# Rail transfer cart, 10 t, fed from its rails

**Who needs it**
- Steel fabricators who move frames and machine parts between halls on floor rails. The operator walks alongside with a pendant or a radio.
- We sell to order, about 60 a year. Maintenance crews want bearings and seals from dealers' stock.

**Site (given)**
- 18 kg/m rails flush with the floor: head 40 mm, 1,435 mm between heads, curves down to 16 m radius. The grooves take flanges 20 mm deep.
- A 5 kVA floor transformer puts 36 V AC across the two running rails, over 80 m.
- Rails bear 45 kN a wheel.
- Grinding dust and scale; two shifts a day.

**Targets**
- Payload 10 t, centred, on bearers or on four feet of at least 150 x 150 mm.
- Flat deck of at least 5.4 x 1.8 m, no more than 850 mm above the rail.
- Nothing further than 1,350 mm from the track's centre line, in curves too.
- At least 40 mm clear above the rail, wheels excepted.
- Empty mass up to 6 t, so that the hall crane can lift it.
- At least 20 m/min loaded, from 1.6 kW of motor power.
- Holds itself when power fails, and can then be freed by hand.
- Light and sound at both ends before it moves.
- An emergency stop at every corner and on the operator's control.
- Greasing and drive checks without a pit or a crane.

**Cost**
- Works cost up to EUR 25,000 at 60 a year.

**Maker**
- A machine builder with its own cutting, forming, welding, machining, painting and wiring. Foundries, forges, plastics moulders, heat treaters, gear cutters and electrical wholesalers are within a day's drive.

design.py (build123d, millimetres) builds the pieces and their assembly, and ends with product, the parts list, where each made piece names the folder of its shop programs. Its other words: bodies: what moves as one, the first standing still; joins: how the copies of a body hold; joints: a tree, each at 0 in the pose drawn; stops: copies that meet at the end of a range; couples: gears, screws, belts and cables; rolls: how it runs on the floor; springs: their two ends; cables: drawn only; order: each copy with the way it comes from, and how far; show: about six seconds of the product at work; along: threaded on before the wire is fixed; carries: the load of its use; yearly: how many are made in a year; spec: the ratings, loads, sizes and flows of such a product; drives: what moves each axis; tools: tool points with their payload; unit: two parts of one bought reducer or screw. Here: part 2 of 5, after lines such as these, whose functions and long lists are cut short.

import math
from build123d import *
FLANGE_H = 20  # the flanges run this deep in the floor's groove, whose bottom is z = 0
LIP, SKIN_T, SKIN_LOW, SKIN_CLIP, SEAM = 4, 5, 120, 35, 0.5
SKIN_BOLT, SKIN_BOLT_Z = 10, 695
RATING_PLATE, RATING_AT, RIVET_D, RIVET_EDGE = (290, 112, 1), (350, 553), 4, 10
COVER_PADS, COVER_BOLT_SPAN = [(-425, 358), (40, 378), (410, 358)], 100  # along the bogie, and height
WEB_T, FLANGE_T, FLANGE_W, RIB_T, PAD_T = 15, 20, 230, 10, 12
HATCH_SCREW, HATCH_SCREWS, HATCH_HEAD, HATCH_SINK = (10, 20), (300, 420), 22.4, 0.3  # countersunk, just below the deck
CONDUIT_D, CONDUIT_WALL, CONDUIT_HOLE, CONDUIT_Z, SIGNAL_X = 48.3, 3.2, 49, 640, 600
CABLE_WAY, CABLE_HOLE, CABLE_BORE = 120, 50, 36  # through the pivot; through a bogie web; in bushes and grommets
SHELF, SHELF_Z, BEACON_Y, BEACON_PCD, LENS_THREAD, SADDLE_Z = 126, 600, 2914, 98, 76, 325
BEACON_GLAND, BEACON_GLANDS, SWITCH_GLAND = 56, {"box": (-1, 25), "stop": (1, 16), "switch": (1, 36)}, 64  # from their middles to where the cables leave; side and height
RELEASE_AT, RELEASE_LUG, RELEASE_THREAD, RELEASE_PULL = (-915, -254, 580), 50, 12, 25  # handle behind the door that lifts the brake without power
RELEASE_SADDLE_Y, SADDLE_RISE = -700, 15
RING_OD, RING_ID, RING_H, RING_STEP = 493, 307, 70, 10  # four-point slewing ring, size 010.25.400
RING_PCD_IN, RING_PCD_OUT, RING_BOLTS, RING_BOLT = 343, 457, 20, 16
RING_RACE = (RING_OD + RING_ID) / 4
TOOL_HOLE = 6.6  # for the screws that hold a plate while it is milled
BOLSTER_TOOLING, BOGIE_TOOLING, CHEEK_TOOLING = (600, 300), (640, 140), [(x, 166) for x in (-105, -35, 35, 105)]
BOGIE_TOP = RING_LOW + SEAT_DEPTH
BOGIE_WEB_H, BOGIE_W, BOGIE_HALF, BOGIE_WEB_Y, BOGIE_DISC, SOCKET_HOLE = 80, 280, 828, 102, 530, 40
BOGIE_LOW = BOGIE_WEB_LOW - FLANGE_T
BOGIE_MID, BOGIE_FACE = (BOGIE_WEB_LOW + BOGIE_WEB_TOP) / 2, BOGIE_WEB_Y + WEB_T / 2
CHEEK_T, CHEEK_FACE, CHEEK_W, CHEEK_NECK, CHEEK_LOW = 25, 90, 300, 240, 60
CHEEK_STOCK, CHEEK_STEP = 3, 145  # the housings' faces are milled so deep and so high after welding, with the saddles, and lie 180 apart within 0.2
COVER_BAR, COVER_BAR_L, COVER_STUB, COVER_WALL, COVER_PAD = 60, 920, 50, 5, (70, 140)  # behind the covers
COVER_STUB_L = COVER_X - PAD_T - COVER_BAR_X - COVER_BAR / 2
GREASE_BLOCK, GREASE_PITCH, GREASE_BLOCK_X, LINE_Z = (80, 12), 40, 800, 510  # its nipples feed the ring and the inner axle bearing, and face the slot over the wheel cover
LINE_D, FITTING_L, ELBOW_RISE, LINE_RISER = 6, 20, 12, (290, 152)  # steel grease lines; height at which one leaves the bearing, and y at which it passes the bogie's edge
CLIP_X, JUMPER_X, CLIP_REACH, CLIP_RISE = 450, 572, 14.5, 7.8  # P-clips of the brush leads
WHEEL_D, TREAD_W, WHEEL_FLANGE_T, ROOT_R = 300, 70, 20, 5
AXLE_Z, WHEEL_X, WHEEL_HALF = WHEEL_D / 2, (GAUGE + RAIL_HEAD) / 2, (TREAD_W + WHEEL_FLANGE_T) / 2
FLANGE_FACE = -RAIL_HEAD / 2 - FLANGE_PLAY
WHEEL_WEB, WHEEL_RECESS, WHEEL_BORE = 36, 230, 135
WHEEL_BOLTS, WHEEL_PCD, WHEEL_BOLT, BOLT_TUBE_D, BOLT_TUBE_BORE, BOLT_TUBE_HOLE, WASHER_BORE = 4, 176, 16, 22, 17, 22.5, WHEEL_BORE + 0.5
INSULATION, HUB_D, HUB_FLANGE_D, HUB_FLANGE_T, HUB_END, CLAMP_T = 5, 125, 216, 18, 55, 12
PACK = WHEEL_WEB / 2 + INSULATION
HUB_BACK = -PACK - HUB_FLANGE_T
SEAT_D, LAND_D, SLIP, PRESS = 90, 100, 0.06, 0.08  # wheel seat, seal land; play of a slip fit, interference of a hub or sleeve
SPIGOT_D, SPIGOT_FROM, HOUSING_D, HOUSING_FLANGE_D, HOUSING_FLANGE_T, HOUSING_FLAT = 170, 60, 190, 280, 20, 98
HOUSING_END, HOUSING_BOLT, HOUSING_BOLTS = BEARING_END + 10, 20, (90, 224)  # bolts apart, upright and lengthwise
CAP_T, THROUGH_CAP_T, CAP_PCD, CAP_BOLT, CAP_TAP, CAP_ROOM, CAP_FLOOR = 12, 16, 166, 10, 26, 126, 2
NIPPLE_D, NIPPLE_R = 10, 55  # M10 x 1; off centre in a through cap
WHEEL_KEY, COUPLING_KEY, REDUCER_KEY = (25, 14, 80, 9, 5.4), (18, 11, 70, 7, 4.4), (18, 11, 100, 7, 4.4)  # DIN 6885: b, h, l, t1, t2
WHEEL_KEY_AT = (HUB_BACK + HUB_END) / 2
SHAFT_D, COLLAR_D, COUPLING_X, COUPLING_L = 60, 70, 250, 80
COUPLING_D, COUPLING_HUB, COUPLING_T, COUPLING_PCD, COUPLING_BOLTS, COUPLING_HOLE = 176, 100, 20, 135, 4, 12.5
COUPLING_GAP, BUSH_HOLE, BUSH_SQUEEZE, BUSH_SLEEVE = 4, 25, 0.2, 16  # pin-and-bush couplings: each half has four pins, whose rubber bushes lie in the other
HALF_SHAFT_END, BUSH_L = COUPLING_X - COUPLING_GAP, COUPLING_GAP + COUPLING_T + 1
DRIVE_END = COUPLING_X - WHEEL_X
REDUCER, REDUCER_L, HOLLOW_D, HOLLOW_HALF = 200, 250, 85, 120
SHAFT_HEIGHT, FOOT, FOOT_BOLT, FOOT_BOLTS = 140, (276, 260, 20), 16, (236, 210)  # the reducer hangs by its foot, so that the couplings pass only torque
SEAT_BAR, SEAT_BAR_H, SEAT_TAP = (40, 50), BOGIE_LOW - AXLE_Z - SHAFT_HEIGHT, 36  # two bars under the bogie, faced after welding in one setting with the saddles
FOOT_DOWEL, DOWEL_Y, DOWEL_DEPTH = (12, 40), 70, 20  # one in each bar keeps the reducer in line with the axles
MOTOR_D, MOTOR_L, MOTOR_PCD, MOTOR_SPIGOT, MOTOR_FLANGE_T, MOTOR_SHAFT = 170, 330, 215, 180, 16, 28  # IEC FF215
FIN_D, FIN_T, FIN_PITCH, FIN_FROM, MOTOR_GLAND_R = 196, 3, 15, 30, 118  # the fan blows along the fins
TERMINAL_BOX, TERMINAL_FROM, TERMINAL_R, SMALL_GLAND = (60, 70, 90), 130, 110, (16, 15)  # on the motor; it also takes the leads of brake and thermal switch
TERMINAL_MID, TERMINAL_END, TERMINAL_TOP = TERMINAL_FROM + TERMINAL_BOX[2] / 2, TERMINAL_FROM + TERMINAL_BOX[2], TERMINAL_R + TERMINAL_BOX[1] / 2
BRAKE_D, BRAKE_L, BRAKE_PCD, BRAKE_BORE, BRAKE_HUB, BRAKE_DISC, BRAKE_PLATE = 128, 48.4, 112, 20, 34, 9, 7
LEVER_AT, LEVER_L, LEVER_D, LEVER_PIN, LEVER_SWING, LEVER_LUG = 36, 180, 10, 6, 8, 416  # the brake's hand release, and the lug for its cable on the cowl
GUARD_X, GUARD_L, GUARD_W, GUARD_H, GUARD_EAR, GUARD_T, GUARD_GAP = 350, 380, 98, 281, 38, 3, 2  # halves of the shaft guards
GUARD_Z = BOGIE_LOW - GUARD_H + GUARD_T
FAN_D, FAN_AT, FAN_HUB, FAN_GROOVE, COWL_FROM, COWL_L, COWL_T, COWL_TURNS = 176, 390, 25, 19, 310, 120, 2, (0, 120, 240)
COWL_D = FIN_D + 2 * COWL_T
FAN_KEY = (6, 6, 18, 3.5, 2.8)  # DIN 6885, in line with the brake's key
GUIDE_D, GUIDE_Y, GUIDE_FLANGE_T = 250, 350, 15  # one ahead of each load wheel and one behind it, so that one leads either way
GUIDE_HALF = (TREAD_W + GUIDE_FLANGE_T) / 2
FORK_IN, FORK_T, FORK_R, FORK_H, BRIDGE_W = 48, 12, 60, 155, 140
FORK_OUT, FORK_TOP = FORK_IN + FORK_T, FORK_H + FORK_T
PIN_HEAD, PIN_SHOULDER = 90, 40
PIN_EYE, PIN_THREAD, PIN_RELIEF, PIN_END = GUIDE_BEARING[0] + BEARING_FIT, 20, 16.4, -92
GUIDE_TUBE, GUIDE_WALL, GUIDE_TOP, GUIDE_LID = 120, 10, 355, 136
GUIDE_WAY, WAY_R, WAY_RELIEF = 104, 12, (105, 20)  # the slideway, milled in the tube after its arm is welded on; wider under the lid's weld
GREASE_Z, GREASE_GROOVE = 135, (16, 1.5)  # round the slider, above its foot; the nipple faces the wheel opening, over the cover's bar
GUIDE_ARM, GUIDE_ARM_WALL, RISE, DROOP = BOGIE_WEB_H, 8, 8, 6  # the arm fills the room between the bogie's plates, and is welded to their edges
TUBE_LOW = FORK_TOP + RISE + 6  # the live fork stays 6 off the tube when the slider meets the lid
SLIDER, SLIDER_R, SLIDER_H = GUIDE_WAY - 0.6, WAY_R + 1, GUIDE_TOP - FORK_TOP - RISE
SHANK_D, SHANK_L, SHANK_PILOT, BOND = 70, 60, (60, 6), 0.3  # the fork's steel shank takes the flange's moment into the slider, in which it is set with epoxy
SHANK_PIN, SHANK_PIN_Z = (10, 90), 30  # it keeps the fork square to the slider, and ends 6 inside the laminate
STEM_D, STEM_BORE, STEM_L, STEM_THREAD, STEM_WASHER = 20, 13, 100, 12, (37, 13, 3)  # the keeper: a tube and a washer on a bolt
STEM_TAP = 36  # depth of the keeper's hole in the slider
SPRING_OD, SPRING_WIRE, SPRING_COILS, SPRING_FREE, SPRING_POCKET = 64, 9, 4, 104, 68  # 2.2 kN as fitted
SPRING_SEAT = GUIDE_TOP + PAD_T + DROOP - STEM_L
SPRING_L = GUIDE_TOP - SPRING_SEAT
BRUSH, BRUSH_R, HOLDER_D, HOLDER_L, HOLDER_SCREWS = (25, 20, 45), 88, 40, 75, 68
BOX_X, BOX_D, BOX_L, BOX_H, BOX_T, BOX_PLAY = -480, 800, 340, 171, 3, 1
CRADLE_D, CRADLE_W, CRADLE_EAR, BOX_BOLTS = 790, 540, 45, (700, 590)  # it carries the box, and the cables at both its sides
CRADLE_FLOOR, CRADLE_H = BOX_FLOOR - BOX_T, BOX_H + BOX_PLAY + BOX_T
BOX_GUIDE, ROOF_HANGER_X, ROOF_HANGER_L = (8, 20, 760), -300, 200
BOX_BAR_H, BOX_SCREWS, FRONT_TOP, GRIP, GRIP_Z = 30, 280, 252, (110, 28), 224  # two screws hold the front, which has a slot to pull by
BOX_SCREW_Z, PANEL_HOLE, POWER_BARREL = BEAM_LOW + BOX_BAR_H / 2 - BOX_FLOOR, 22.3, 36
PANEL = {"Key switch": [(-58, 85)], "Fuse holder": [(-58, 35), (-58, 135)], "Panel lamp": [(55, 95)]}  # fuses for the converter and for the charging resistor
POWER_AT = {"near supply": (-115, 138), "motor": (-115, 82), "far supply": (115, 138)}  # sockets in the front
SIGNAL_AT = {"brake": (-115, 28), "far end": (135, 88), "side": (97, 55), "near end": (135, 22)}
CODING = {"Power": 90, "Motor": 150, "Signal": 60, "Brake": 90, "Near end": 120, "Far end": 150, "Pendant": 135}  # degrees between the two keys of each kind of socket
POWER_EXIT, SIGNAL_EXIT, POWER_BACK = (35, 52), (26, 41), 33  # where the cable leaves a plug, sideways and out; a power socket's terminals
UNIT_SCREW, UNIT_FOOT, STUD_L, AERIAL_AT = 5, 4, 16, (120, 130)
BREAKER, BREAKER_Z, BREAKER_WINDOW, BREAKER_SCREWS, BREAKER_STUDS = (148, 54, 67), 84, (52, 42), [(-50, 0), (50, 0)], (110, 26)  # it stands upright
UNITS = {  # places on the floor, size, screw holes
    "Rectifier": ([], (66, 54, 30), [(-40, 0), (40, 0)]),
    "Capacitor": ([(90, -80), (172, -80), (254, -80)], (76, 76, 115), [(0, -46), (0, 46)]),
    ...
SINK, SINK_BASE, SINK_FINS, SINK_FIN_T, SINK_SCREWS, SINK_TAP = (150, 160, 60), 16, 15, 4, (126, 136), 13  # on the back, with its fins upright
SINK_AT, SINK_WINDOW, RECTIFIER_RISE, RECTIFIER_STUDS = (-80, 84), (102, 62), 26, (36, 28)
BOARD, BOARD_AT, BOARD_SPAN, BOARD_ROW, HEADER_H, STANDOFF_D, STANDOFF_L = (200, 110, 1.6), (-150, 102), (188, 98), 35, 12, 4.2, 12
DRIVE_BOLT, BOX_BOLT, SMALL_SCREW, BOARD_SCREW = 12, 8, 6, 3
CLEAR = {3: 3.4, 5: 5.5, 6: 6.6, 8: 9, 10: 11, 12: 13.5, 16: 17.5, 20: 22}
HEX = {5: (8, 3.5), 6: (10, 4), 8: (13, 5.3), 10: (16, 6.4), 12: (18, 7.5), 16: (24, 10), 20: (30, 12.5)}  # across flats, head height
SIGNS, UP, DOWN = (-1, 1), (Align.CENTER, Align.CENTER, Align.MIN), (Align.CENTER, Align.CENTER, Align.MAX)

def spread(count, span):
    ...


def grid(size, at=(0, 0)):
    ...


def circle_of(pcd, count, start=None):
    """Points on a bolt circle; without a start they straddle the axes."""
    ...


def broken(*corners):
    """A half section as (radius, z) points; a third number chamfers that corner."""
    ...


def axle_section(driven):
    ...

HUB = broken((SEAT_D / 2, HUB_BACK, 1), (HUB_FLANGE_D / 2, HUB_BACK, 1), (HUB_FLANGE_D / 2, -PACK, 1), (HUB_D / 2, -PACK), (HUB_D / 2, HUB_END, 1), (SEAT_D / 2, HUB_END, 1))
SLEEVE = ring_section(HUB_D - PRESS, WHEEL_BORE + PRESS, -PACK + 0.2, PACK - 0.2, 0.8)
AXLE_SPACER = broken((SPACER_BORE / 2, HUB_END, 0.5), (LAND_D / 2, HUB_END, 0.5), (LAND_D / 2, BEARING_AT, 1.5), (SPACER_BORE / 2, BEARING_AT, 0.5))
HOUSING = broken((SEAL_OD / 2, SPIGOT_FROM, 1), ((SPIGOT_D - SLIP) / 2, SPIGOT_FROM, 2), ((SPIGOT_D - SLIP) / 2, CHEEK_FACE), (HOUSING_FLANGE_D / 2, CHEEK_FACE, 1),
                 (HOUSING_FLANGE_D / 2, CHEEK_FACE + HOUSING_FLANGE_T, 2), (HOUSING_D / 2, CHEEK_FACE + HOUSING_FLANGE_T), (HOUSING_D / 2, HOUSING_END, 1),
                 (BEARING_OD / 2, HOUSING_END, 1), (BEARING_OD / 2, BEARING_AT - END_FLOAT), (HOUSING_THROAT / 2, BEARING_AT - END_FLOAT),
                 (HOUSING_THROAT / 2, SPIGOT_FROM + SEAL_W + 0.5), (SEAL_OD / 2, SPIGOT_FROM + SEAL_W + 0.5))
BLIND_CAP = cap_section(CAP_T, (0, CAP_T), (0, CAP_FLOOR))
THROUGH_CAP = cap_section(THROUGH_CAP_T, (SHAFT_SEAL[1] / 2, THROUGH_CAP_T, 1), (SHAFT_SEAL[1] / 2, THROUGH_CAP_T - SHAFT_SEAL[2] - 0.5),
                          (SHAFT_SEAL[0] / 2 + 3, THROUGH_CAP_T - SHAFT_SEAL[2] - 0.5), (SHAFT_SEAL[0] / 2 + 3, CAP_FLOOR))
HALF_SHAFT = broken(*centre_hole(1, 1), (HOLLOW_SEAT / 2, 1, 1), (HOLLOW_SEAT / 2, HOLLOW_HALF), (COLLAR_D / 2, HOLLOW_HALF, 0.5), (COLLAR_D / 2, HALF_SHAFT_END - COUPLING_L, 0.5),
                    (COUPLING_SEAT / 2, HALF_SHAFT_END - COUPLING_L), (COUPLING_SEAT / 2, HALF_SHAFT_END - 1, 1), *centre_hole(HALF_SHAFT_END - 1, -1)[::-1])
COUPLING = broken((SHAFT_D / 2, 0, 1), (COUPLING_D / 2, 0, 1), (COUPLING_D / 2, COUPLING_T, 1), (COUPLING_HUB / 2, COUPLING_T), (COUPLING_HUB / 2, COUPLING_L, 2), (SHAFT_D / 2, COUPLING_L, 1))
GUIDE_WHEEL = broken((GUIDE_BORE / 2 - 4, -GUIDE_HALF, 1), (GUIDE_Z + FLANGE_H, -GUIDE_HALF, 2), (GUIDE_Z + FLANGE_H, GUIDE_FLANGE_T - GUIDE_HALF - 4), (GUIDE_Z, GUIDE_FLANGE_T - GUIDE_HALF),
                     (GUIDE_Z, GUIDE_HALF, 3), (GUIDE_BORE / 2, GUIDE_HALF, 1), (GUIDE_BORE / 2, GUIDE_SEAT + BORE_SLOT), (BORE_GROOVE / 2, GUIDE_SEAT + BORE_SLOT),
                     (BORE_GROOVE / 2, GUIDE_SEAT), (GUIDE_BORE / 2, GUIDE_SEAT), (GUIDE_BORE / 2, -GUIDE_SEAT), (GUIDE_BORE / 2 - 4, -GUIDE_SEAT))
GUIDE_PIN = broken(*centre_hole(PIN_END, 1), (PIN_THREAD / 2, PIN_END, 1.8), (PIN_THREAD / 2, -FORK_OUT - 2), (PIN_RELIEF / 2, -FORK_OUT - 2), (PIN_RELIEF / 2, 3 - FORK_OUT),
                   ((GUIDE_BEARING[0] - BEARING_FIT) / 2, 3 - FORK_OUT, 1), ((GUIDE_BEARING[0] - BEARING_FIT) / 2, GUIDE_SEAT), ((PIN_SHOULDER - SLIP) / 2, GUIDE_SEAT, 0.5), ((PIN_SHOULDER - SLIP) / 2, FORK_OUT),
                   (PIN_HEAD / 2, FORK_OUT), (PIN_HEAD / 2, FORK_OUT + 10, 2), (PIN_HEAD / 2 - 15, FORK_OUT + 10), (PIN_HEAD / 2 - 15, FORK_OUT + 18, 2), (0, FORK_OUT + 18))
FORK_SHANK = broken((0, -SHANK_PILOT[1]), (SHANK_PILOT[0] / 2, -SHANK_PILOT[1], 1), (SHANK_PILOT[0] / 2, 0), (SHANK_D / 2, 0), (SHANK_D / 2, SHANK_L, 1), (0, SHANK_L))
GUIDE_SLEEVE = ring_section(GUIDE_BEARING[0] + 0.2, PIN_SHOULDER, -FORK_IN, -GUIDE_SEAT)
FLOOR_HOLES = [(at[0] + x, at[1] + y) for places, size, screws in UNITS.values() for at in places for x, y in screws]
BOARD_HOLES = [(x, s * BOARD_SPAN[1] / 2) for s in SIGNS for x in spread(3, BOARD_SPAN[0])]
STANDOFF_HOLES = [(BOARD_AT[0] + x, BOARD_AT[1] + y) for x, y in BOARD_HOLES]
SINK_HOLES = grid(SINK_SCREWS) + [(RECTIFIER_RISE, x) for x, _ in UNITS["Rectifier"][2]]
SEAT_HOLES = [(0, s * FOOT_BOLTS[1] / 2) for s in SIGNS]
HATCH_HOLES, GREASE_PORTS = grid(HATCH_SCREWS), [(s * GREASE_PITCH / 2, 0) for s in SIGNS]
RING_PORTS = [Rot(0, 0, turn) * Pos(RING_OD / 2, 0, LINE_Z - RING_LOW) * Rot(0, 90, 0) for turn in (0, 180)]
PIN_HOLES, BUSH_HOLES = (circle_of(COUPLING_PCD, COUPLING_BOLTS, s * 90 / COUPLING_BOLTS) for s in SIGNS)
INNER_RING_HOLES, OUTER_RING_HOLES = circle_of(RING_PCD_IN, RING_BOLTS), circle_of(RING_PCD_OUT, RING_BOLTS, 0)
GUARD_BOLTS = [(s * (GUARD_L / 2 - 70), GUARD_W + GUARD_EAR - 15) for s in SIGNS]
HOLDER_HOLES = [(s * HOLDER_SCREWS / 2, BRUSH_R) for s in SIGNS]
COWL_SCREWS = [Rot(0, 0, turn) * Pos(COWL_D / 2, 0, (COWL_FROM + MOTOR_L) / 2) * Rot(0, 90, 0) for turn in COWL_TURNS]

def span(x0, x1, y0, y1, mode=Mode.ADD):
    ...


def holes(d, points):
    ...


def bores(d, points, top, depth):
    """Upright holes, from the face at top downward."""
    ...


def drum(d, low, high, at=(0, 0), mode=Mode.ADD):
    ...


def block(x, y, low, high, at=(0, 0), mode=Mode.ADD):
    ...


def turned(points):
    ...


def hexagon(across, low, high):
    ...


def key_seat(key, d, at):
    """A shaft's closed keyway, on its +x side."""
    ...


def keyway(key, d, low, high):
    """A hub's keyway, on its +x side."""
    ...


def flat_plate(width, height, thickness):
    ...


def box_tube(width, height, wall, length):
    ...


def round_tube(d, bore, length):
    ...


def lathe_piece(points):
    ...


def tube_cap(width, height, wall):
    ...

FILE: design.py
def make_bogie_end():
    return flat_plate(BOGIE_W, BOGIE_TOP - BOGIE_LOW, WEB_T)


def cheek_outline(saddle):
    """Origin on the axle; the saddle is open below."""
    top, low, waist = BOGIE_LOW - AXLE_Z, CHEEK_LOW - AXLE_Z, HOUSING_BOLTS[0] / 2 + 30
    with BuildSketch() as cheek:
        Polygon((-CHEEK_W / 2, low), (CHEEK_W / 2, low), (CHEEK_W / 2, waist), (CHEEK_NECK / 2, top), (-CHEEK_NECK / 2, top), (-CHEEK_W / 2, waist), align=None)
        chamfer(cheek.vertices().group_by(Axis.Y)[0], 20)
        span(-saddle / 2, saddle / 2, low, 0, Mode.SUBTRACT)
        holes(saddle, [(0, 0)])
    return cheek.sketch


def make_cheek():
    with BuildPart() as cheek:
        extrude(cheek_outline(SPIGOT_D), CHEEK_T / 2, both=True)
        with BuildSketch(Plane.XY.offset(CHEEK_T / 2)):
            span(-CHEEK_W / 2, CHEEK_W / 2, CHEEK_LOW - AXLE_Z, CHEEK_STEP)
        extrude(amount=-CHEEK_STOCK, mode=Mode.SUBTRACT)
        bores(HOUSING_BOLT, grid(HOUSING_BOLTS[::-1]), CHEEK_T / 2, CHEEK_T)
        bores(TOOL_HOLE, CHEEK_TOOLING, CHEEK_T / 2, CHEEK_T)
    return cheek.part


def make_cover_bar():
    return box_tube(COVER_BAR, COVER_BAR, COVER_WALL, COVER_BAR_L)


def make_bar_cap():
    return tube_cap(COVER_BAR, COVER_BAR, COVER_WALL)


def make_cover_stub():
    return box_tube(COVER_STUB, COVER_STUB, COVER_WALL, COVER_STUB_L)


def make_cover_pad():
    with BuildPart() as pad:
        with BuildSketch():
            RectangleRounded(*COVER_PAD, 6)
            holes(SKIN_BOLT, [(0, s * COVER_BOLT_SPAN / 2) for s in SIGNS])
        extrude(amount=PAD_T / 2, both=True)
    return pad.part


def make_guide_arm():
    return box_tube(GUIDE_ARM, GUIDE_ARM, GUIDE_ARM_WALL, GUIDE_Y - GUIDE_TUBE / 2 - BOGIE_FACE)


def make_guide_tube():
    length = GUIDE_TOP - TUBE_LOW
    with BuildPart() as tube:
        add(box_tube(GUIDE_TUBE, GUIDE_TUBE, GUIDE_WALL, length))
        for width, depth in ((GUIDE_WAY, length), WAY_RELIEF):
            with BuildSketch(Plane.XY.offset(length)):
                RectangleRounded(width, width, WAY_R + (width - GUIDE_WAY) / 2)
            extrude(amount=-depth, mode=Mode.SUBTRACT)
        with Locations(Plane((GUIDE_TUBE / 2, 0, FORK_TOP + GREASE_Z - TUBE_LOW), z_dir=(1, 0, 0))):
            bores(NIPPLE_D, [(0, 0)], 0, GUIDE_WALL)
    return tube.part


def make_guide_lid():
    with BuildPart() as lid:
        with BuildSketch():
            RectangleRounded(GUIDE_LID, GUIDE_LID, 20)
            holes(STEM_D + 2, [(0, 0)])
        extrude(amount=PAD_T / 2, both=True)
    return lid.part


def make_reducer_seat():
    """z = 0 on its machined face, which looks down in the cart."""
    with BuildPart() as bar:
        block(SEAT_BAR[0], FOOT[1], -SEAT_BAR_H, 0)
        bores(FOOT_BOLT, SEAT_HOLES, 0, SEAT_TAP)
        bores(FOOT_DOWEL[0], [(0, DOWEL_Y)], 0, DOWEL_DEPTH + 2)
    return bar.part


def make_grease_block():
    """Origin between its ports; each has a line on one side and a nipple on the other."""
    with BuildPart() as plate:
        with BuildSketch() as outline:
            span(-GREASE_BLOCK[0] / 2, GREASE_BLOCK[0] / 2, BOGIE_TOP - LINE_Z, GREASE_BLOCK[1])
            fillet(outline.vertices().group_by(Axis.Y)[-1], 6)
            holes(NIPPLE_D, GREASE_PORTS)
        extrude(amount=FLANGE_T / 2, both=True)
    return plate.part


# ---------------------------------------------------------------- wheel set
def make_wheel():
    web, recess, tip = WHEEL_WEB / 2, WHEEL_RECESS / 2, WHEEL_D / 2 + FLANGE_H
    with BuildPart() as wheel:
        with BuildSketch(Plane.XZ) as half:
            Polygon(*broken((WHEEL_BORE / 2, -web), (recess, -web), (recess, -WHEEL_HALF), (tip, -WHEEL_HALF, 2), (tip, FLANGE_FACE, 4), (WHEEL_D / 2, FLANGE_FACE),
                            (WHEEL_D / 2, WHEEL_HALF, 2), (recess, WHEEL_HALF), (recess, web), (WHEEL_BORE / 2, web, 1)), align=None)
            roots = [(WHEEL_D / 2, FLANGE_FACE), (recess, web), (recess, -web)]
            fillet(half.vertices().filter_by(lambda v: any(math.dist((v.X, v.Y), root) < 0.01 for root in roots)), ROOT_R)
        revolve(axis=Axis.Z)
        bores(BOLT_TUBE_HOLE, circle_of(WHEEL_PCD, WHEEL_BOLTS), web, WHEEL_WEB)
    return wheel.part


def make_wheel_hub():
    with BuildPart() as hub:
        turned(HUB)
        keyway(WHEEL_KEY, SEAT_D, HUB_BACK, HUB_END)
        bores(WHEEL_BOLT, circle_of(WHEEL_PCD, WHEEL_BOLTS), -PACK, HUB_FLANGE_T)
    return hub.part


def make_insulating_sleeve():
    return lathe_piece(SLEEVE)


def wheel_disc(bore, hole, thickness):
    with BuildPart() as disc:
        with BuildSketch():
            Circle(HUB_FLANGE_D / 2)
            holes(bore, [(0, 0)])
            holes(hole, circle_of(WHEEL_PCD, WHEEL_BOLTS))
        extrude(amount=thickness / 2, both=True)
    return disc.part


def make_insulating_washer():
    return wheel_disc(WASHER_BORE, BOLT_TUBE_HOLE, INSULATION)


def make_clamp_ring():
    return wheel_disc(HUB_D + 1, CLEAR[WHEEL_BOLT], CLAMP_T)


def make_bolt_tube():
    return round_tube(BOLT_TUBE_D, BOLT_TUBE_BORE, 2 * PACK - 1)


def make_idle_axle():
    with BuildPart() as axle:
        turned(axle_section(False))
        key_seat(WHEEL_KEY, SEAT_D, WHEEL_KEY_AT)
    return axle.part


def make_drive_axle():
    with BuildPart() as axle:
        turned(axle_section(True))
        key_seat(WHEEL_KEY, SEAT_D, WHEEL_KEY_AT)
        key_seat(COUPLING_KEY, SHAFT_D, DRIVE_END + COUPLING_L / 2)
    return axle.part


def make_axle_spacer():
    return lathe_piece(AXLE_SPACER)


def make_bearing_housing():
    with BuildPart() as housing:
        turned(HOUSING)
        block(HOUSING_FLANGE_D, HOUSING_FLANGE_D, SPIGOT_FROM, HOUSING_END, (HOUSING_FLAT + HOUSING_FLANGE_D / 2, 0), Mode.SUBTRACT)  # flat for ground clearance
        bores(CLEAR[HOUSING_BOLT], grid(HOUSING_BOLTS), CHEEK_FACE + HOUSING_FLANGE_T, HOUSING_FLANGE_T)
        bores(CAP_BOLT, circle_of(CAP_PCD, 4), HOUSING_END, CAP_TAP)
    return housing.part


def bearing_cap(section, thickness, nipple):
    with BuildPart() as cap:
        turned(section)
        bores(CLEAR[CAP_BOLT], circle_of(CAP_PCD, 4), thickness, thickness)
        bores(NIPPLE_D, [(-nipple, 0)], thickness, thickness)
    return cap.part


def make_blind_cap():
    return bearing_cap(BLIND_CAP, CAP_T, 0)


def make_through_cap():
    return bearing_cap(THROUGH_CAP, THROUGH_CAP_T, NIPPLE_R)


# ---------------------------------------------------------------- drive
def make_half_shaft():
    with BuildPart() as shaft:
        turned(HALF_SHAFT)
        key_seat(REDUCER_KEY, SHAFT_D, HOLLOW_HALF / 2)
        key_seat(COUPLING_KEY, SHAFT_D, HALF_SHAFT_END - COUPLING_L / 2)
    return shaft.part


def make_coupling_half():
    with BuildPart() as half:
        turned(COUPLING)
        keyway(COUPLING_KEY, SHAFT_D, 0, COUPLING_L)
        bores(COUPLING_HOLE, PIN_HOLES, COUPLING_T, COUPLING_T)
        bores(BUSH_HOLE, BUSH_HOLES, COUPLING_T, COUPLING_T)
    return half.part


def z_section(wall, height, ear, t):
    """Half of a U with an ear: its floor lies under z = 0, and it is bent at a radius of one thickness."""
    top = height - t
    with BuildSketch(Plane.YZ) as section:
        Polygon((0, -t), (wall, -t), (wall, top - t), (wall + ear, top - t), (wall + ear, top), (wall - t, top), (wall - t, 0), (0, 0), align=None)
        for corner, radius in (((wall, -t), 2 * t), ((wall - t, 0), t), ((wall, top - t), t), ((wall - t, top), 2 * t)):
            fillet(section.vertices().sort_by_distance((*corner, 0))[0], radius)
    return section.sketch


def make_shaft_guard():
    with BuildPart() as guard:
        extrude(z_section(GUARD_W, GUARD_H, GUARD_EAR, GUARD_T), GUARD_L / 2, both=True)
        bores(CLEAR[BOX_BOLT], GUARD_BOLTS, GUARD_H - GUARD_T, GUARD_T)
    return guard.part


def make_guard_end():
    with BuildPart() as plate:
        with BuildSketch() as outline:
            span(0, GUARD_W, -GUARD_T, GUARD_H - 3 * GUARD_T)
            fillet(outline.vertices().group_by(Axis.X)[-1], 2 * GUARD_T)
            holes(COLLAR_D + 8, [(-GUARD_GAP, AXLE_Z - GUARD_Z)])
        extrude(amount=GUARD_T / 2, both=True)
    return plate.part


# ---------------------------------------------------------------- collector
def make_guide_wheel():
    return lathe_piece(GUIDE_WHEEL)


def make_guide_pin():
    return lathe_piece(GUIDE_PIN)


def make_guide_sleeve():
    return lathe_piece(GUIDE_SLEEVE)


def leg_outline(bore, brush):
    with BuildSketch() as leg:
        span(-FORK_R, FORK_R, 0, FORK_H)
        Circle(FORK_R)
        holes(bore, [(0, 0)])
        if brush:
            holes(HOLDER_D + 1, [(0, BRUSH_R)])
    return leg.sketch


def make_outer_leg():
    with BuildPart() as leg:
        extrude(leg_outline(PIN_SHOULDER, False), FORK_T / 2, both=True)
    return leg.part


def make_inner_leg():
    with BuildPart() as leg:
        extrude(leg_outline(PIN_EYE, True), FORK_T / 2, both=True)
        bores(SMALL_SCREW, HOLDER_HOLES, FORK_T / 2, FORK_T)
    return leg.part


def make_fork_bridge():
    with BuildPart() as bridge:
        with BuildSketch():
            RectangleRounded(BRIDGE_W, 2 * FORK_R + 10, 5)
            holes(SHANK_PILOT[0] + 0.5, [(0, 0)])  # the shank is welded in from below
        extrude(amount=FORK_T / 2, both=True)
    return bridge.part


def shank_pin_hole():
    with Locations(Pos(0, 0, SHANK_PIN_Z) * Rot(90, 0, 0)):
        Cylinder(SHANK_PIN[0] / 2, SLIDER, mode=Mode.SUBTRACT)


def make_fork_shank():
    with BuildPart() as piece:
        turned(FORK_SHANK)
        shank_pin_hole()
    return piece.part


def make_slider():
    seat = SPRING_SEAT - FORK_TOP
    with BuildPart() as slider:  # it insulates the fork, and is its upper stop
        with BuildSketch():
            RectangleRounded(SLIDER, SLIDER, SLIDER_R)
        extrude(amount=SLIDER_H)
        chamfer(slider.edges().group_by(Axis.Z)[-1], 1)
        with BuildSketch(Plane.XY.offset(GREASE_Z)):
            Rectangle(GUIDE_TUBE, GUIDE_TUBE)
            RectangleRounded(SLIDER - 2 * GREASE_GROOVE[1], SLIDER - 2 * GREASE_GROOVE[1], SLIDER_R - GREASE_GROOVE[1], mode=Mode.SUBTRACT)
        extrude(amount=GREASE_GROOVE[0] / 2, both=True, mode=Mode.SUBTRACT)
        bores(SPRING_POCKET, [(0, 0)], SLIDER_H, SLIDER_H - seat)
        bores(STEM_THREAD, [(0, 0)], seat, STEM_TAP)
        drum(SHANK_D + BOND, 0, SHANK_L + 0.5, mode=Mode.SUBTRACT)
        shank_pin_hole()
    return slider.part


def make_keeper_tube():
    return round_tube(STEM_D, STEM_BORE, STEM_L)


def make_collector_spring():
    return round_tube(SPRING_OD, SPRING_OD - 2 * SPRING_WIRE, SPRING_L)


# ---------------------------------------------------------------- electrical box
def make_box_cradle():
    with BuildPart() as cradle:
        extrude(z_section(CRADLE_W / 2, CRADLE_H, CRADLE_EAR, BOX_T), CRADLE_D / 2, both=True)
        mirror(about=Plane.XZ)
        bores(CLEAR[BOX_BOLT], grid(BOX_BOLTS), CRADLE_H - BOX_T, BOX_T)
    return cradle.part


def make_box_guide():
    with BuildPart() as bar:
        block(*BOX_GUIDE[:2], 0, BOX_GUIDE[2])
    return bar.part


def box_wall(top=BOX_H - BOX_T, inset=0):
    with BuildSketch() as outline:
        span(inset - BOX_L / 2, BOX_L / 2 - inset, inset - BOX_T, top)
        fillet(outline.vertices().group_by(Axis.Y)[0], 2 * BOX_T - inset)
    return outline.sketch


def make_box_body():
    with BuildPart() as body:
        with BuildSketch(Plane.YZ):
            add(box_wall())
            add(box_wall(inset=BOX_T), mode=Mode.SUBTRACT)
        extrude(amount=BOX_D / 2 - BOX_T, both=True)
        bores(UNIT_SCREW, FLOOR_HOLES, 0, BOX_T)  # for clinch studs and standoffs, which leave the underside flush
        bores(STANDOFF_D, STANDOFF_HOLES, 0, BOX_T)
    return body.part

def make_box_front():
    with BuildPart() as front:
        with BuildSketch() as outline:
            add(box_wall(FRONT_TOP))
            fillet(outline.vertices().group_by(Axis.Y)[-1], 10)
            holes(PANEL_HOLE, [*PANEL.values(), *SIGNAL_AT.values()])
            holes(POWER_BARREL + 0.4, POWER_AT.values())
            holes(CLEAR[UNIT_SCREW], [(y, BREAKER_Z + x) for x, y in BREAKER_SCREWS])
            holes(CLEAR[BOX_BOLT], [(s * BOX_SCREWS / 2, BOX_SCREW_Z) for s in SIGNS])
            with Locations((0, BREAKER_Z)):
                Rectangle(*BREAKER_WINDOW[::-1], mode=Mode.SUBTRACT)
            with Locations((0, GRIP_Z)):
                SlotOverall(*GRIP, mode=Mode.SUBTRACT)
        extrude(amount=BOX_T / 2, both=True)
    return front.part


def make_box_back():
    with BuildPart() as back:
        with BuildSketch():
            add(box_wall())
            with Locations((SINK_AT[0], SINK_AT[1] + RECTIFIER_RISE)):
                RectangleRounded(*SINK_WINDOW, 3, mode=Mode.SUBTRACT)
            holes(CLEAR[UNIT_SCREW], grid(SINK_SCREWS[::-1], SINK_AT))
            holes(PANEL_HOLE, [AERIAL_AT])
        extrude(amount=BOX_T / 2, both=True)
    return back.part


def sink_profile():
    with BuildSketch() as profile:
        span(-SINK[1] / 2, SINK[1] / 2, -SINK_BASE, 0)
        for y in spread(SINK_FINS, SINK[1] - SINK_FIN_T):
            span(y - SINK_FIN_T / 2, y + SINK_FIN_T / 2, -SINK[2], 0)
    return profile.sketch


def make_heat_sink():
    with BuildPart() as sink:
        extrude(Plane.YZ * sink_profile(), SINK[0] / 2, both=True)
        bores(UNIT_SCREW, SINK_HOLES, 0, SINK_TAP)
    return sink.part


def make_relay_board():
    with BuildPart() as board:
        with BuildSketch():
            Rectangle(*BOARD[:2])
            holes(3.2, BOARD_HOLES)
        extrude(amount=BOARD[2])
    return board.part


# ---------------------------------------------------------------- bought: fasteners
def shank(d, length, top=0):
    turned(broken((0, top), (0, top - length), (d / 2, top - length, min(0.6, 0.12 * d)), (d / 2, top)))


def make_bolt(d, length):
    with BuildPart() as bolt:
        hexagon(HEX[d][0], 0, HEX[d][1])
        shank(d, length)
    return bolt.part


def make_flange_bolt(length):
    with BuildPart() as bolt:
        hexagon(15, 0, 9.2)
        turned([(0, 0), (11.15, 0), (11.15, 1.5), (7.4, 3.1), (0, 3.1)])
        shank(SKIN_BOLT, length)
    return bolt.part


def cap_head(d, high, socket, low=0):
    drum(d, low, low + high)
    with BuildSketch(Plane.XY.offset(low + high)) as recess:
        RegularPolygon(socket / 2, 6, major_radius=False)
    extrude(recess.sketch, -0.55 * high, mode=Mode.SUBTRACT)


def make_cap_screw(d, length):
    head, socket = {3: (5.5, 2.5), 5: (8.5, 4), 6: (10, 5)}[d]
    with BuildPart() as screw:
        cap_head(head, d, socket)
        shank(d, length)
    return screw.part


def make_hatch_screw():
    (d, length), r = HATCH_SCREW, HATCH_HEAD / 2
    with BuildPart() as screw:
        turned(broken((0, 0), (r, 0), (d / 2, d / 2 - r), (d / 2, -length, 1), (0, -length)))
        with BuildSketch():
            RegularPolygon(3, 6, major_radius=False)
        extrude(amount=-4.4, mode=Mode.SUBTRACT)
    return screw.part


def make_nut(d, across, high, collar=0):
    with BuildPart() as nut:
        hexagon(across, 0, high)
        if collar:
            drum(0.9 * across, high, high + collar)
        drum(d, 0, high + collar, mode=Mode.SUBTRACT)
    return nut.part


def make_washer(outside, bore, thickness):
    return round_tube(outside, bore, thickness)


def make_dowel(d, length):
    return lathe_piece(broken((0, 0), (d / 2, 0, d / 10), (d / 2, length, d / 10), (0, length)))


def make_stud():
    with BuildPart() as stud:
        shank(UNIT_SCREW, STUD_L, STUD_L)
        mirror(about=Plane.XY.offset(STUD_L / 2), mode=Mode.REPLACE)
    return stud.part


def make_standoff():
    return round_tube(STANDOFF_D, BOARD_SCREW, STANDOFF_L)


def make_rivet():
    grip = RATING_PLATE[2] + SKIN_T
    return lathe_piece([(1.2, 1.7), (3, 1.3), (4.2, 0.6), (4.2, 0), (RIVET_D / 2, 0), (RIVET_D / 2, -grip), (2.9, -grip - 1.6), (2.2, -grip - 4), (1.2, -grip - 4)])


def make_key(key):
    with BuildPart() as piece:
        with BuildSketch():
            SlotOverall(key[2], key[0])
        extrude(amount=key[1])
    return piece.part


def make_circlip(inside, outside, thickness, gap):
    with BuildPart() as clip:
        with BuildSketch():
            Circle(outside / 2)
            holes(inside, [(0, 0)])
            span(-gap / 2, gap / 2, -outside, 0, Mode.SUBTRACT)
            holes(min(2.5, (outside - inside) / 4), [(s * (gap / 2 + 3), -math.sqrt(((inside + outside) / 4) ** 2 - (gap / 2 + 3) ** 2)) for s in SIGNS])
        extrude(amount=thickness)
    return clip.part


def make_grease_nipple():
    with BuildPart() as nipple:
        hexagon(11, 0, 3)
        turned([(0, 3), (3, 3), (2.45, 4.4), (2.45, 5.8), (3.25, 6.8), (3.25, 7.9), (1.6, 10.5), (0, 10.5)])
        shank(NIPPLE_D, 5.5)
    return nipple.part


def make_line_fitting():
    with BuildPart() as fitting:
        hexagon(14, 0, 5)
        drum(10, 5, 8)
        hexagon(12, 8, FITTING_L)
        shank(NIPPLE_D, 7)
        drum(4, -7, FITTING_L, mode=Mode.SUBTRACT)
    return fitting.part


def make_line_elbow():
    """The line leaves toward -x."""
    with BuildPart() as elbow:
        block(14, 14, 0, ELBOW_RISE + 7)
        shank(NIPPLE_D, 7)
        drum(4, -7, ELBOW_RISE + 2, mode=Mode.SUBTRACT)
        with Locations(Pos(0, 0, ELBOW_RISE) * Rot(0, -90, 0)):
            drum(10, 6, 9)
            drum(13, 9, FITTING_L)
            drum(4, 0, FITTING_L, mode=Mode.SUBTRACT)
    return elbow.part


# ---------------------------------------------------------------- bought: bearings and seals
def race(bore, outside, width):
    """The line between a double-row bearing's rollers, which go with the inner ring, and its outer ring."""
    rim, crown = bore / 2 + 0.72 * (outside - bore) / 2, bore / 2 + 0.8 * (outside - bore) / 2
    return [(rim, 0.1 * width), (crown, 0.45 * width), (crown, 0.55 * width), (rim, 0.9 * width)]


def make_inner_ring(bore, outside, width):
    land = bore / 2 + (outside - bore) / 6
    return lathe_piece(broken((bore / 2, 0, 1), (land, 0), (land, 0.1 * width), *race(bore, outside, width), (land, 0.9 * width), (land, width), (bore / 2, width, 1)))


def make_outer_ring(bore, outside, width):
    track = [(r + 0.05, z) for r, z in race(bore, outside, width)]
    return lathe_piece(broken((track[0][0], 0), (outside / 2, 0, 1), (outside / 2, width, 1), (track[0][0], width), *track[::-1]))


def make_slewing_inner():
    with BuildPart() as ring:
        turned([(RING_ID / 2, RING_STEP), (RING_RACE - 1, RING_STEP), (RING_RACE - 1, RING_H / 2 - 12), (RING_RACE + 9, RING_H / 2 - 2), (RING_RACE + 9, RING_H / 2 + 2),
                (RING_RACE - 1, RING_H / 2 + 12), (RING_RACE - 1, RING_H), (RING_ID / 2, RING_H)])
        bores(CLEAR[RING_BOLT], INNER_RING_HOLES, RING_H, RING_H)
    return ring.part


def make_slewing_outer():
    with BuildPart() as ring:
        turned([(RING_RACE + 1, 0), (RING_OD / 2, 0), (RING_OD / 2, RING_H - RING_STEP), (RING_RACE + 1, RING_H - RING_STEP), (RING_RACE + 1, RING_H / 2 + 10.1),
                (RING_RACE + 9.1, RING_H / 2 + 2), (RING_RACE + 9.1, RING_H / 2 - 2), (RING_RACE + 1, RING_H / 2 - 10.1)])
        bores(RING_BOLT, OUTER_RING_HOLES, 34, 34)
        with Locations(*RING_PORTS):  # for the grease lines
            bores(NIPPLE_D, [(0, 0)], 0, 10)
    return ring.part


def make_seal(shaft, outside, width):
    """Air side on z = 0; the lip lies on the shaft."""
    r, room = shaft / 2, (outside - shaft) / 2
    lip = [(0.22, 0), (1, 0), (1, 0.92), (0.95, 1), (0.74, 1), (0.72, 0.28), (0.32, 0.28), (0.42, 0.7), (0.3, 0.95), (0, 0.72), (0.22, 0.28)]
    return lathe_piece([(r + a * room, b * width) for a, b in lip])


def make_coupling_bush():
    """A rubber barrel on a steel sleeve, which the bolt clamps to the flange at z = 0."""
    r, sleeve, bore = (BUSH_HOLE + BUSH_SQUEEZE) / 2, BUSH_SLEEVE / 2, DRIVE_BOLT / 2 + 0.1
    return lathe_piece(broken((bore, 0), (sleeve, 0), (sleeve, COUPLING_GAP), (r, COUPLING_GAP, 1), (r, BUSH_L - 1, 1), (sleeve, BUSH_L - 1), (sleeve, BUSH_L), (bore, BUSH_L)))


# ---------------------------------------------------------------- bought: reducer, motor and brake; z along the output, or along the motor
def make_reducer_housing():
    half, wall = REDUCER / 2, 12
    with BuildPart() as housing:
        with BuildSketch():
            Circle(half)
            span(-half, half, 0, REDUCER_L)
            span(-SHAFT_HEIGHT, 0, -0.7 * half, half)  # pedestal
        extrude(amount=half, both=True)
        with Locations(Plane((-SHAFT_HEIGHT, 0, 0), (0, 0, 1), (1, 0, 0))):  # foot
            block(*FOOT[:2], 0, FOOT[2])
            bores(CLEAR[FOOT_BOLT], grid(FOOT_BOLTS), FOOT[2], FOOT[2])
            bores(FOOT_DOWEL[0], [(s * FOOT_BOLTS[0] / 2, s * DOWEL_Y) for s in SIGNS], FOOT[2], FOOT[2])
        with BuildSketch():
            Circle(half - wall)
            span(wall - half, half - wall, 0, REDUCER_L - 30)
        extrude(amount=half - 22, both=True, mode=Mode.SUBTRACT)
        block(REDUCER - wall, 15, 10 - half, half - 10, (0, REDUCER_L - 147.7))  # wall that carries the pinion
        drum(HOLLOW_D + 0.1, -half, half, mode=Mode.SUBTRACT)
        with Locations(Plane((0, REDUCER_L, 0), (0, 0, 1), (0, 1, 0))):
            bores(MOTOR_SPIGOT + 0.1, [(0, 0)], 0, 5)
            bores(55.1, [(0, 0)], 0, 30)
            bores(40.1, [(0, 0)], 0, 160)
            bores(DRIVE_BOLT, circle_of(MOTOR_PCD, 4), 0, 18)
        with Locations(Plane((-half, 185, 50), z_dir=(-1, 0, 0))):  # breather
            drum(14, 0, 14)
            drum(24, 14, 24)
        with Locations(Plane((half - 30, 185, half), z_dir=(0, 0, 1)), Plane((0, 185, half), z_dir=(0, 0, 1))):  # drain and level plugs
            drum(22, 0, 6)
    return housing.part


def make_reducer_output():
    with BuildPart() as output:  # bevel wheel, differential cage and one hollow side shaft as one; teeth and planets are not drawn
        cage = HOLLOW_D / 2 + 0.05
        turned([(SHAFT_D / 2, 0.1), (cage, 0.1), (cage, -77.8), (52, -77.8), (52, -50), (83, -40), (83, -21), (55, -14), (52, -14), (52, 77.8),
                (HOLLOW_D / 2, 77.8), (HOLLOW_D / 2, HOLLOW_HALF), (SHAFT_D / 2, HOLLOW_HALF)])
        keyway(REDUCER_KEY, SHAFT_D, 0, HOLLOW_HALF)
    return output.part


def make_reducer_side_shaft():
    with BuildPart() as output:  # the differential's other hollow shaft
        drum(HOLLOW_D, -HOLLOW_HALF, 0)
        drum(SHAFT_D, -HOLLOW_HALF, 0, mode=Mode.SUBTRACT)
        keyway(REDUCER_KEY, SHAFT_D, -HOLLOW_HALF, 0)
    return output.part


def make_reducer_input():
    with BuildPart() as shaft:  # hollow input shaft, helical stages and bevel pinion; z = 0 on the motor's flange
        turned([(0, -195), (13, -195), (20, -167), (20, -140), (70, -140), (70, -100), (45, -100), (45, -70), (35, -70), (35, -30.2), (27.5, -30.2), (27.5, -6),
                (MOTOR_SHAFT / 2 + 0.02, -6), (MOTOR_SHAFT / 2 + 0.02, -62), (0, -62)])
        block(MOTOR_SHAFT / 2 + 3.3, 8, -62, -6, (MOTOR_SHAFT / 4 + 1.65, 0), Mode.SUBTRACT)
    return shaft.part


def make_motor_stator():
    r = MOTOR_D / 2
    with BuildPart() as stator:
        with BuildSketch():
            RectangleRounded(REDUCER - 10, REDUCER - 10, 18)
            holes(14.5, circle_of(MOTOR_PCD, 4))
        extrude(amount=MOTOR_FLANGE_T)
        drum(MOTOR_SPIGOT, -4, 0)
        drum(MOTOR_D, 0, MOTOR_L)
        fins = [turn for turn in range(0, 360, FIN_PITCH) if turn % 90 != 45]  # none in the way of the flange's bolts
        for turns, width, low in ((fins, FIN_T, FIN_FROM), (COWL_TURNS, 14, COWL_FROM)):
            with BuildSketch(Plane.XY.offset(low)):
                with Locations(*[Rot(0, 0, turn) * Pos(r - 2, 0) for turn in turns]):
                    Rectangle(r, width, align=(Align.MIN, Align.CENTER))
                Circle(FIN_D / 2, mode=Mode.INTERSECT)
            extrude(amount=MOTOR_L - low)
        block(*TERMINAL_BOX[:2], TERMINAL_FROM, TERMINAL_END, (0, TERMINAL_R))  # terminal box, with glands for the armature's cable, the brake's lead and the four-core
        drum(30, 105, TERMINAL_FROM, (0, MOTOR_GLAND_R))
        with Locations(Pos(0, MOTOR_GLAND_R, TERMINAL_END), Pos(0, TERMINAL_TOP, TERMINAL_MID) * Rot(-90, 0, 0)):
            drum(SMALL_GLAND[0], 0, SMALL_GLAND[1])
        with Locations(*[Rot(0, 0, turn) * Pos(r - 2, 0, 268) * Rot(0, 90, 0) for turn in range(0, 360, 90)]):  # brush caps
            drum(32, 0, 17)
        for d, low, high in ((MOTOR_SHAFT + 0.1, -4, 25), (156, 25, 60), (121, 60, 225), (156, 225, 305), (BRAKE_BORE + 0.1, 305, MOTOR_L)):
            drum(d, low, high, mode=Mode.SUBTRACT)
        bores(SMALL_SCREW, circle_of(BRAKE_PCD, 3, 270), MOTOR_L, 16)
        with Locations(*COWL_SCREWS):
            bores(5, [(0, 0)], -COWL_T, 10)
    return stator.part


def make_motor_rotor():
    clip = FAN_AT + FAN_HUB
    with BuildPart() as rotor:  # shaft, armature and commutator, with the keys of reducer, brake and fan
        turned([(0, -60), (MOTOR_SHAFT / 2, -60), (MOTOR_SHAFT / 2, 25.2), (20, 25.2), (20, 35), (52, 35), (52, 62), (60, 62), (60, 223), (52, 223), (52, 243), (40, 243), (40, 293),
                (16, 293), (16, 304.8), (BRAKE_BORE / 2, 304.8), (BRAKE_BORE / 2, clip), (FAN_GROOVE / 2, clip), (FAN_GROOVE / 2, clip + 1.3), (BRAKE_BORE / 2, clip + 1.3),
                (BRAKE_BORE / 2, clip + 4), (0, clip + 4)])
        block(6, 8, -55, -10, (MOTOR_SHAFT / 2, 0))
        block(6, 5, MOTOR_L + 1, MOTOR_L + 19, (0, BRAKE_BORE / 2))
        block(*FAN_KEY[:2], FAN_AT, FAN_AT + FAN_KEY[2], (0, BRAKE_BORE / 2 - FAN_KEY[3] + FAN_KEY[1] / 2))
    return rotor.part


def make_brake_coil():
    low = BRAKE_DISC + BRAKE_PLATE + 0.2
    with BuildPart() as body:
        turned(broken((BRAKE_HUB / 2 + 0.5, low), (BRAKE_D / 2, low), (BRAKE_D / 2, BRAKE_L, 1.3), (BRAKE_HUB / 2 + 0.5, BRAKE_L)))
        for at in circle_of(BRAKE_PCD, 3, 270):
            drum(10, 0, low, at)
        bores(6.4, circle_of(BRAKE_PCD, 3, 270), BRAKE_L, BRAKE_L)
        with Locations(*[Plane((s * BRAKE_D / 2, 0, LEVER_AT), z_dir=(s, 0, 0)) for s in SIGNS]):
            bores(LEVER_PIN + 0.1, [(0, 0)], 0, 9)
    return body.part


def make_brake_lever():
    """Origin on its pivots; y is up. It draws the pressure plate off the disc."""
    inside, outside, width = BRAKE_D / 2 + 3, BRAKE_D / 2 + 7, 14
    with BuildPart() as lever:
        with BuildSketch():
            Circle(outside)
            holes(2 * inside, [(0, 0)])
            span(-outside, outside, -outside, -width / 2, Mode.SUBTRACT)
        extrude(amount=width / 2, both=True)
        with Locations(*[Plane((s * BRAKE_D / 2, 0, 0), z_dir=(s, 0, 0)) for s in SIGNS]):
            drum(LEVER_PIN, -8, 5)
            drum(10, 0.1, 5)
        with Locations(Rot(-90, 0, 0)):
            drum(LEVER_D, inside + 1, LEVER_L + 10)
    return lever.part


def make_brake_plate():
    with BuildPart() as plate:
        with BuildSketch(Plane.XY.offset(BRAKE_DISC)):
            Circle(BRAKE_D / 2 - 0.5)
            holes(BRAKE_HUB + 1, [(0, 0)])
            holes(10.4, circle_of(BRAKE_PCD, 3, 270))
        extrude(amount=BRAKE_PLATE)
    return plate.part


def make_brake_disc():
    with BuildPart() as disc:
        drum(BRAKE_PCD - 12, 0, BRAKE_DISC)
        drum(BRAKE_HUB, 0, 20)
        drum(BRAKE_BORE, 0, 20, mode=Mode.SUBTRACT)
        block(6, BRAKE_BORE / 2 + 2.8, 0, 20, (0, BRAKE_BORE / 4 + 1.4), Mode.SUBTRACT)
    return disc.part


def make_fan():
    with BuildPart() as fan:
        drum(FAN_D, 0, 3)
        drum(36, 0, FAN_HUB)
        with PolarLocations(FAN_D / 2 - 31, 9):
            Box(60, 3, 28, align=UP)
        drum(BRAKE_BORE - PRESS, 0, FAN_HUB, mode=Mode.SUBTRACT)
        with Locations(Rot(0, 0, 90)):  # the keyway is blind, so the key's end keeps the fan off the brake
            keyway(FAN_KEY, BRAKE_BORE, 0, FAN_KEY[2])
    return fan.part


def make_fan_cowl():
    """Air comes in at its end, and leaves its mouth between the motor's fins."""
    with BuildPart() as cowl:
        drum(COWL_D, COWL_FROM, COWL_FROM + COWL_L)
        fillet(cowl.edges().group_by(Axis.Z)[-1], 6)
        block(24, LEVER_L + 15, LEVER_LUG, LEVER_LUG + 4, (0, (LEVER_L + 15) / 2))
        bores(6.2, [(0, LEVER_L)], LEVER_LUG + 4, 4)
        drum(FIN_D, COWL_FROM, COWL_FROM + COWL_L - 2 * COWL_T, mode=Mode.SUBTRACT)
        with Locations((0, 0, COWL_FROM + COWL_L)):
            with PolarLocations(56, 18):
                Box(52, 8, 10, mode=Mode.SUBTRACT)
        with Locations(*COWL_SCREWS):
            bores(CLEAR[5], [(0, 0)], 0, 4)
        block(LEVER_D + 2, 10, COWL_FROM, FAN_AT, (0, FIN_D / 2), Mode.SUBTRACT)  # slot for the brake's lever and lead
    return cowl.part


def make_release_guide():
    with BuildPart() as guide:
        hexagon(19, 0, 5)
        drum(RELEASE_THREAD, -40, 20)
        drum(7.1, -40, 20, mode=Mode.SUBTRACT)
    return guide.part


def make_release_handle():
    with BuildPart() as handle:
        drum(7, -30, 45)
        drum(12, 20, 24)
        with Locations(Pos(0, 0, 45) * Rot(90, 0, 0)):
            Cylinder(7, 60)
    return handle.part


# ---------------------------------------------------------------- bought: electrics and fittings
def make_brush_holder():
    with BuildPart() as holder:  # its spring lies behind the brush; its body insulates it from the fork, so no current passes the bearings
        with BuildSketch():
            SlotOverall(HOLDER_SCREWS + 20, HOLDER_D + 6)
            holes(CLEAR[SMALL_SCREW], [(s * HOLDER_SCREWS / 2, 0) for s in SIGNS])
        extrude(amount=6)
        drum(HOLDER_D, -FORK_T - 2, HOLDER_L - 15)
        drum(16, HOLDER_L - 15, HOLDER_L)
        block(BRUSH[0] + 0.2, BRUSH[1] + 0.2, -FORK_T - 2, GUIDE_HALF - FORK_OUT + BRUSH[2], mode=Mode.SUBTRACT)
    return holder.part


def make_carbon_brush():
    with BuildPart() as brush:
        block(*BRUSH[:2], GUIDE_HALF - FORK_OUT, GUIDE_HALF - FORK_OUT + BRUSH[2])
    return brush.part


def unit_base(name, round_body=False):
    """A unit's case on its foot, with the foot's screw holes."""
    _, (x, y, z), screws = UNITS[name]
    with BuildSketch() as foot:
        Rectangle(max(x, 2 * abs(screws[0][0]) + 14) if not round_body else 24, max(y, 2 * abs(screws[0][1]) + 14))
        holes(CLEAR[UNIT_SCREW], screws)
    extrude(foot.sketch, UNIT_FOOT)
    if round_body:
        drum(x, 0, z)
    else:
        block(x, y, 0, z)
    return z


def make_breaker():
    """z = 0 behind the box's front, which the toggle passes."""
    with BuildPart() as breaker:
        block(*BREAKER[:2], -BREAKER[2], 0)
        block(BREAKER_WINDOW[0] - 1, BREAKER_WINDOW[1] - 1, 0, BOX_T + 1)
        block(12, 34, 0, 22, (8, 0))
        for at in grid(BREAKER_STUDS):
            block(24, 16, -BREAKER[2] - 10, -BREAKER[2], at)
        bores(UNIT_SCREW, BREAKER_SCREWS, 0, 12)
    return breaker.part


def make_rectifier():
    with BuildPart() as rectifier:
        top = unit_base("Rectifier")
        for at in grid(RECTIFIER_STUDS):
            drum(16, top, top + 4, at)
    return rectifier.part


def make_capacitor():
    with BuildPart() as capacitor:
        top = unit_base("Capacitor", True)
        for s in SIGNS:
            block(44, 14, top, top + 4, (0, s * 16))
    return capacitor.part


def make_contactor():
    with BuildPart() as contactor:
        top = unit_base("Contactor")
        for s in SIGNS:
            drum(16, top, top + 12, (0, s * 20))
    return contactor.part


def make_resistor(name="Resistor"):
    with BuildPart() as resistor:
        top = unit_base(name)
        for s in SIGNS:
            drum(8, top, top + 6, (s * 25, 0))
    return resistor.part


def make_controller():
    with BuildPart() as controller:
        top = unit_base("Controller")
        for s in SIGNS:
            drum(18, top, top + 6, (65, s * 35))
        block(26, 44, top, top + 6, (-65, -23))  # motor
        block(30, 14, top, top + 6, (-20, 45))  # signals
        block(20, 14, top, top + 6, (25, 45))  # braking resistor
    return controller.part


def make_converter():
    with BuildPart() as converter:
        top = unit_base("Converter")
        block(16, 70, top, top + 6, (-55, 0))
    return converter.part


def make_receiver():
    with BuildPart() as receiver:
        top = unit_base("Receiver")
        block(40, 14, top, top + 6, (0, -25))
        drum(10, top, top + 6, (20, 18))  # for the aerial's lead
    return receiver.part


def panel_device(*front):
    """The head of a 22 mm panel device, with its threaded barrel."""
    turned([(0, -13), (11, -13), (11, 0), (14.75, 0), (14.75, 9), *front])


def make_stop_button():
    with BuildPart() as button:
        panel_device((9, 11), (9, 20), (20, 20), (20, 30), (17, 36), (10, 39), (0, 39))
    return button.part


def make_key_switch():
    with BuildPart() as switch:
        panel_device((9.5, 11), (0, 11))
        block(2, 22, 11, 40)
    return switch.part


def make_fuse_holder():
    with BuildPart() as holder:
        panel_device((8, 9), (8, 16), (0, 16))
    return holder.part


def make_panel_lamp():
    with BuildPart() as lamp:
        panel_device((11, 12), (0, 14))
    return lamp.part


def make_aerial():
    with BuildPart() as aerial:
        panel_device((6, 14), (4, 110), (0, 110))
    return aerial.part


def keys(kind, radius, width, low, high, mode=Mode.ADD):
    """The two keys of a socket, or their ways in its plug."""
    with Locations(*[Rot(0, 0, turn) for turn in (0, CODING[kind])]):
        block(width, width, low, high, (0, radius), mode)


def make_signal_socket(kind="Signal"):
    with BuildPart() as socket:
        panel_device((12, 9), (12, 18), (9, 18), (9, 6), (0, 6))
        keys(kind, 8.5, 3, 6, 18)
    return socket.part


def make_pendant_socket():
    return make_signal_socket("Pendant")


def plug_nose(kind, ring, thread, insert, low, high):
    """The screw ring and the keyed insert of a round plug, for a socket whose mouth lies at high."""
    drum(ring, low + 4, high + 6)
    drum(thread, low + 4, high, mode=Mode.SUBTRACT)
    drum(insert - 0.2, low + 0.5, high)
    keys(kind, insert / 2 - 0.5, 3.4, low, high, Mode.SUBTRACT)


def plug_elbow(d, boss, leaves, low):
    drum(d, low, leaves[1] + boss / 2 + 2)
    with Locations(Pos(0, 0, leaves[1]) * Rot(0, 90, 0)):
        drum(boss, 0, leaves[0])


def make_pendant_cap():
    with BuildPart() as cap:  # it bridges the pendant's stop contact while no pendant is plugged in
        plug_nose("Pendant", 30, 24, 18, 6, 18)
        drum(24, 18, 32)
    return cap.part


def make_signal_plug(kind="Signal"):
    with BuildPart() as plug:
        plug_nose(kind, 30, 24, 18, 6, 18)
        plug_elbow(24, 18, SIGNAL_EXIT, 18)
    return plug.part


def make_power_socket(kind="Power"):
    with BuildPart() as socket:
        turned([(0, -POWER_BACK), (16, -POWER_BACK), (16, -13), (POWER_BARREL / 2, -13), (POWER_BARREL / 2, 0), (23, 0), (23, 5), (20, 5), (20, 24), (16, 24), (16, 4), (0, 4)])
        keys(kind, 15.5, 3, 4, 24)
    return socket.part


def make_power_plug(kind="Power"):
    with BuildPart() as plug:
        plug_nose(kind, 48, 40, 32, 4, 24)
        plug_elbow(40, 30, POWER_EXIT, 24)
    return plug.part


def make_contact_block():
    with BuildPart() as contacts:  # fixing ring and terminals of a panel device
        drum(30, -14, 0)
        block(30, 40, -44, -14)
        drum(22, -14, 0, mode=Mode.SUBTRACT)
    return contacts.part


def make_grommet():
    r, lip = CABLE_HOLE / 2, 3
    return lathe_piece([(CABLE_BORE / 2, -WEB_T / 2 - lip), (r + 4, -WEB_T / 2 - lip), (r + 4, -WEB_T / 2), (r, -WEB_T / 2), (r, WEB_T / 2), (r + 4, WEB_T / 2), (r + 4, WEB_T / 2 + lip), (CABLE_BORE / 2, WEB_T / 2 + lip)])


def make_conduit_bush():
    r = CONDUIT_D / 2
    return lathe_piece(broken((CABLE_BORE / 2, -15), (r - CONDUIT_WALL + 0.4, -15, 1), (r - CONDUIT_WALL + 0.4, 0), (r, 0), (r, 4, 1), (CABLE_BORE / 2, 4, 2)))


def make_cable_clip():
    with BuildPart() as clip:
        with BuildSketch(Plane.XZ):
            with Locations((0, CLIP_RISE)):
                Circle(CLIP_RISE)
            span(0, CLIP_REACH + 7.5, 0, 2)
            holes(10.2, [(0, CLIP_RISE)])
        extrude(amount=7.5, both=True)
        bores(6.4, [(CLIP_REACH, 0)], 2, 2)
    return clip.part


def make_cable_saddle():
    with BuildPart() as saddle:
        block(28, 28, 0, 3)
        block(14, 10, 0, 22)
        with Locations(Pos(0, 0, SADDLE_RISE) * Rot(90, 0, 0)):
            Cylinder(4.1, 10, mode=Mode.SUBTRACT)
    return saddle.part


def make_beacon_base():
    with BuildPart() as base:  # with the sounder
        drum(BEACON_PCD + 14, 0, 4)
        drum(84, 0, 50)
        with Locations(*[Plane((0, 0, z), z_dir=(s, 0, 0)) for s, z in BEACON_GLANDS.values()]):
            drum(16, 0, BEACON_GLAND)
        bores(LENS_THREAD, [(0, 0)], 50, 8)
        bores(CLEAR[UNIT_SCREW], circle_of(BEACON_PCD, 3, 270), 4, 4)
    return base.part


def make_beacon_lens():
    with BuildPart() as lens:
        drum(82, 50, 160)
        fillet(lens.edges().group_by(Axis.Z)[-1], 36)
        drum(LENS_THREAD, 43, 50)
    return lens.part
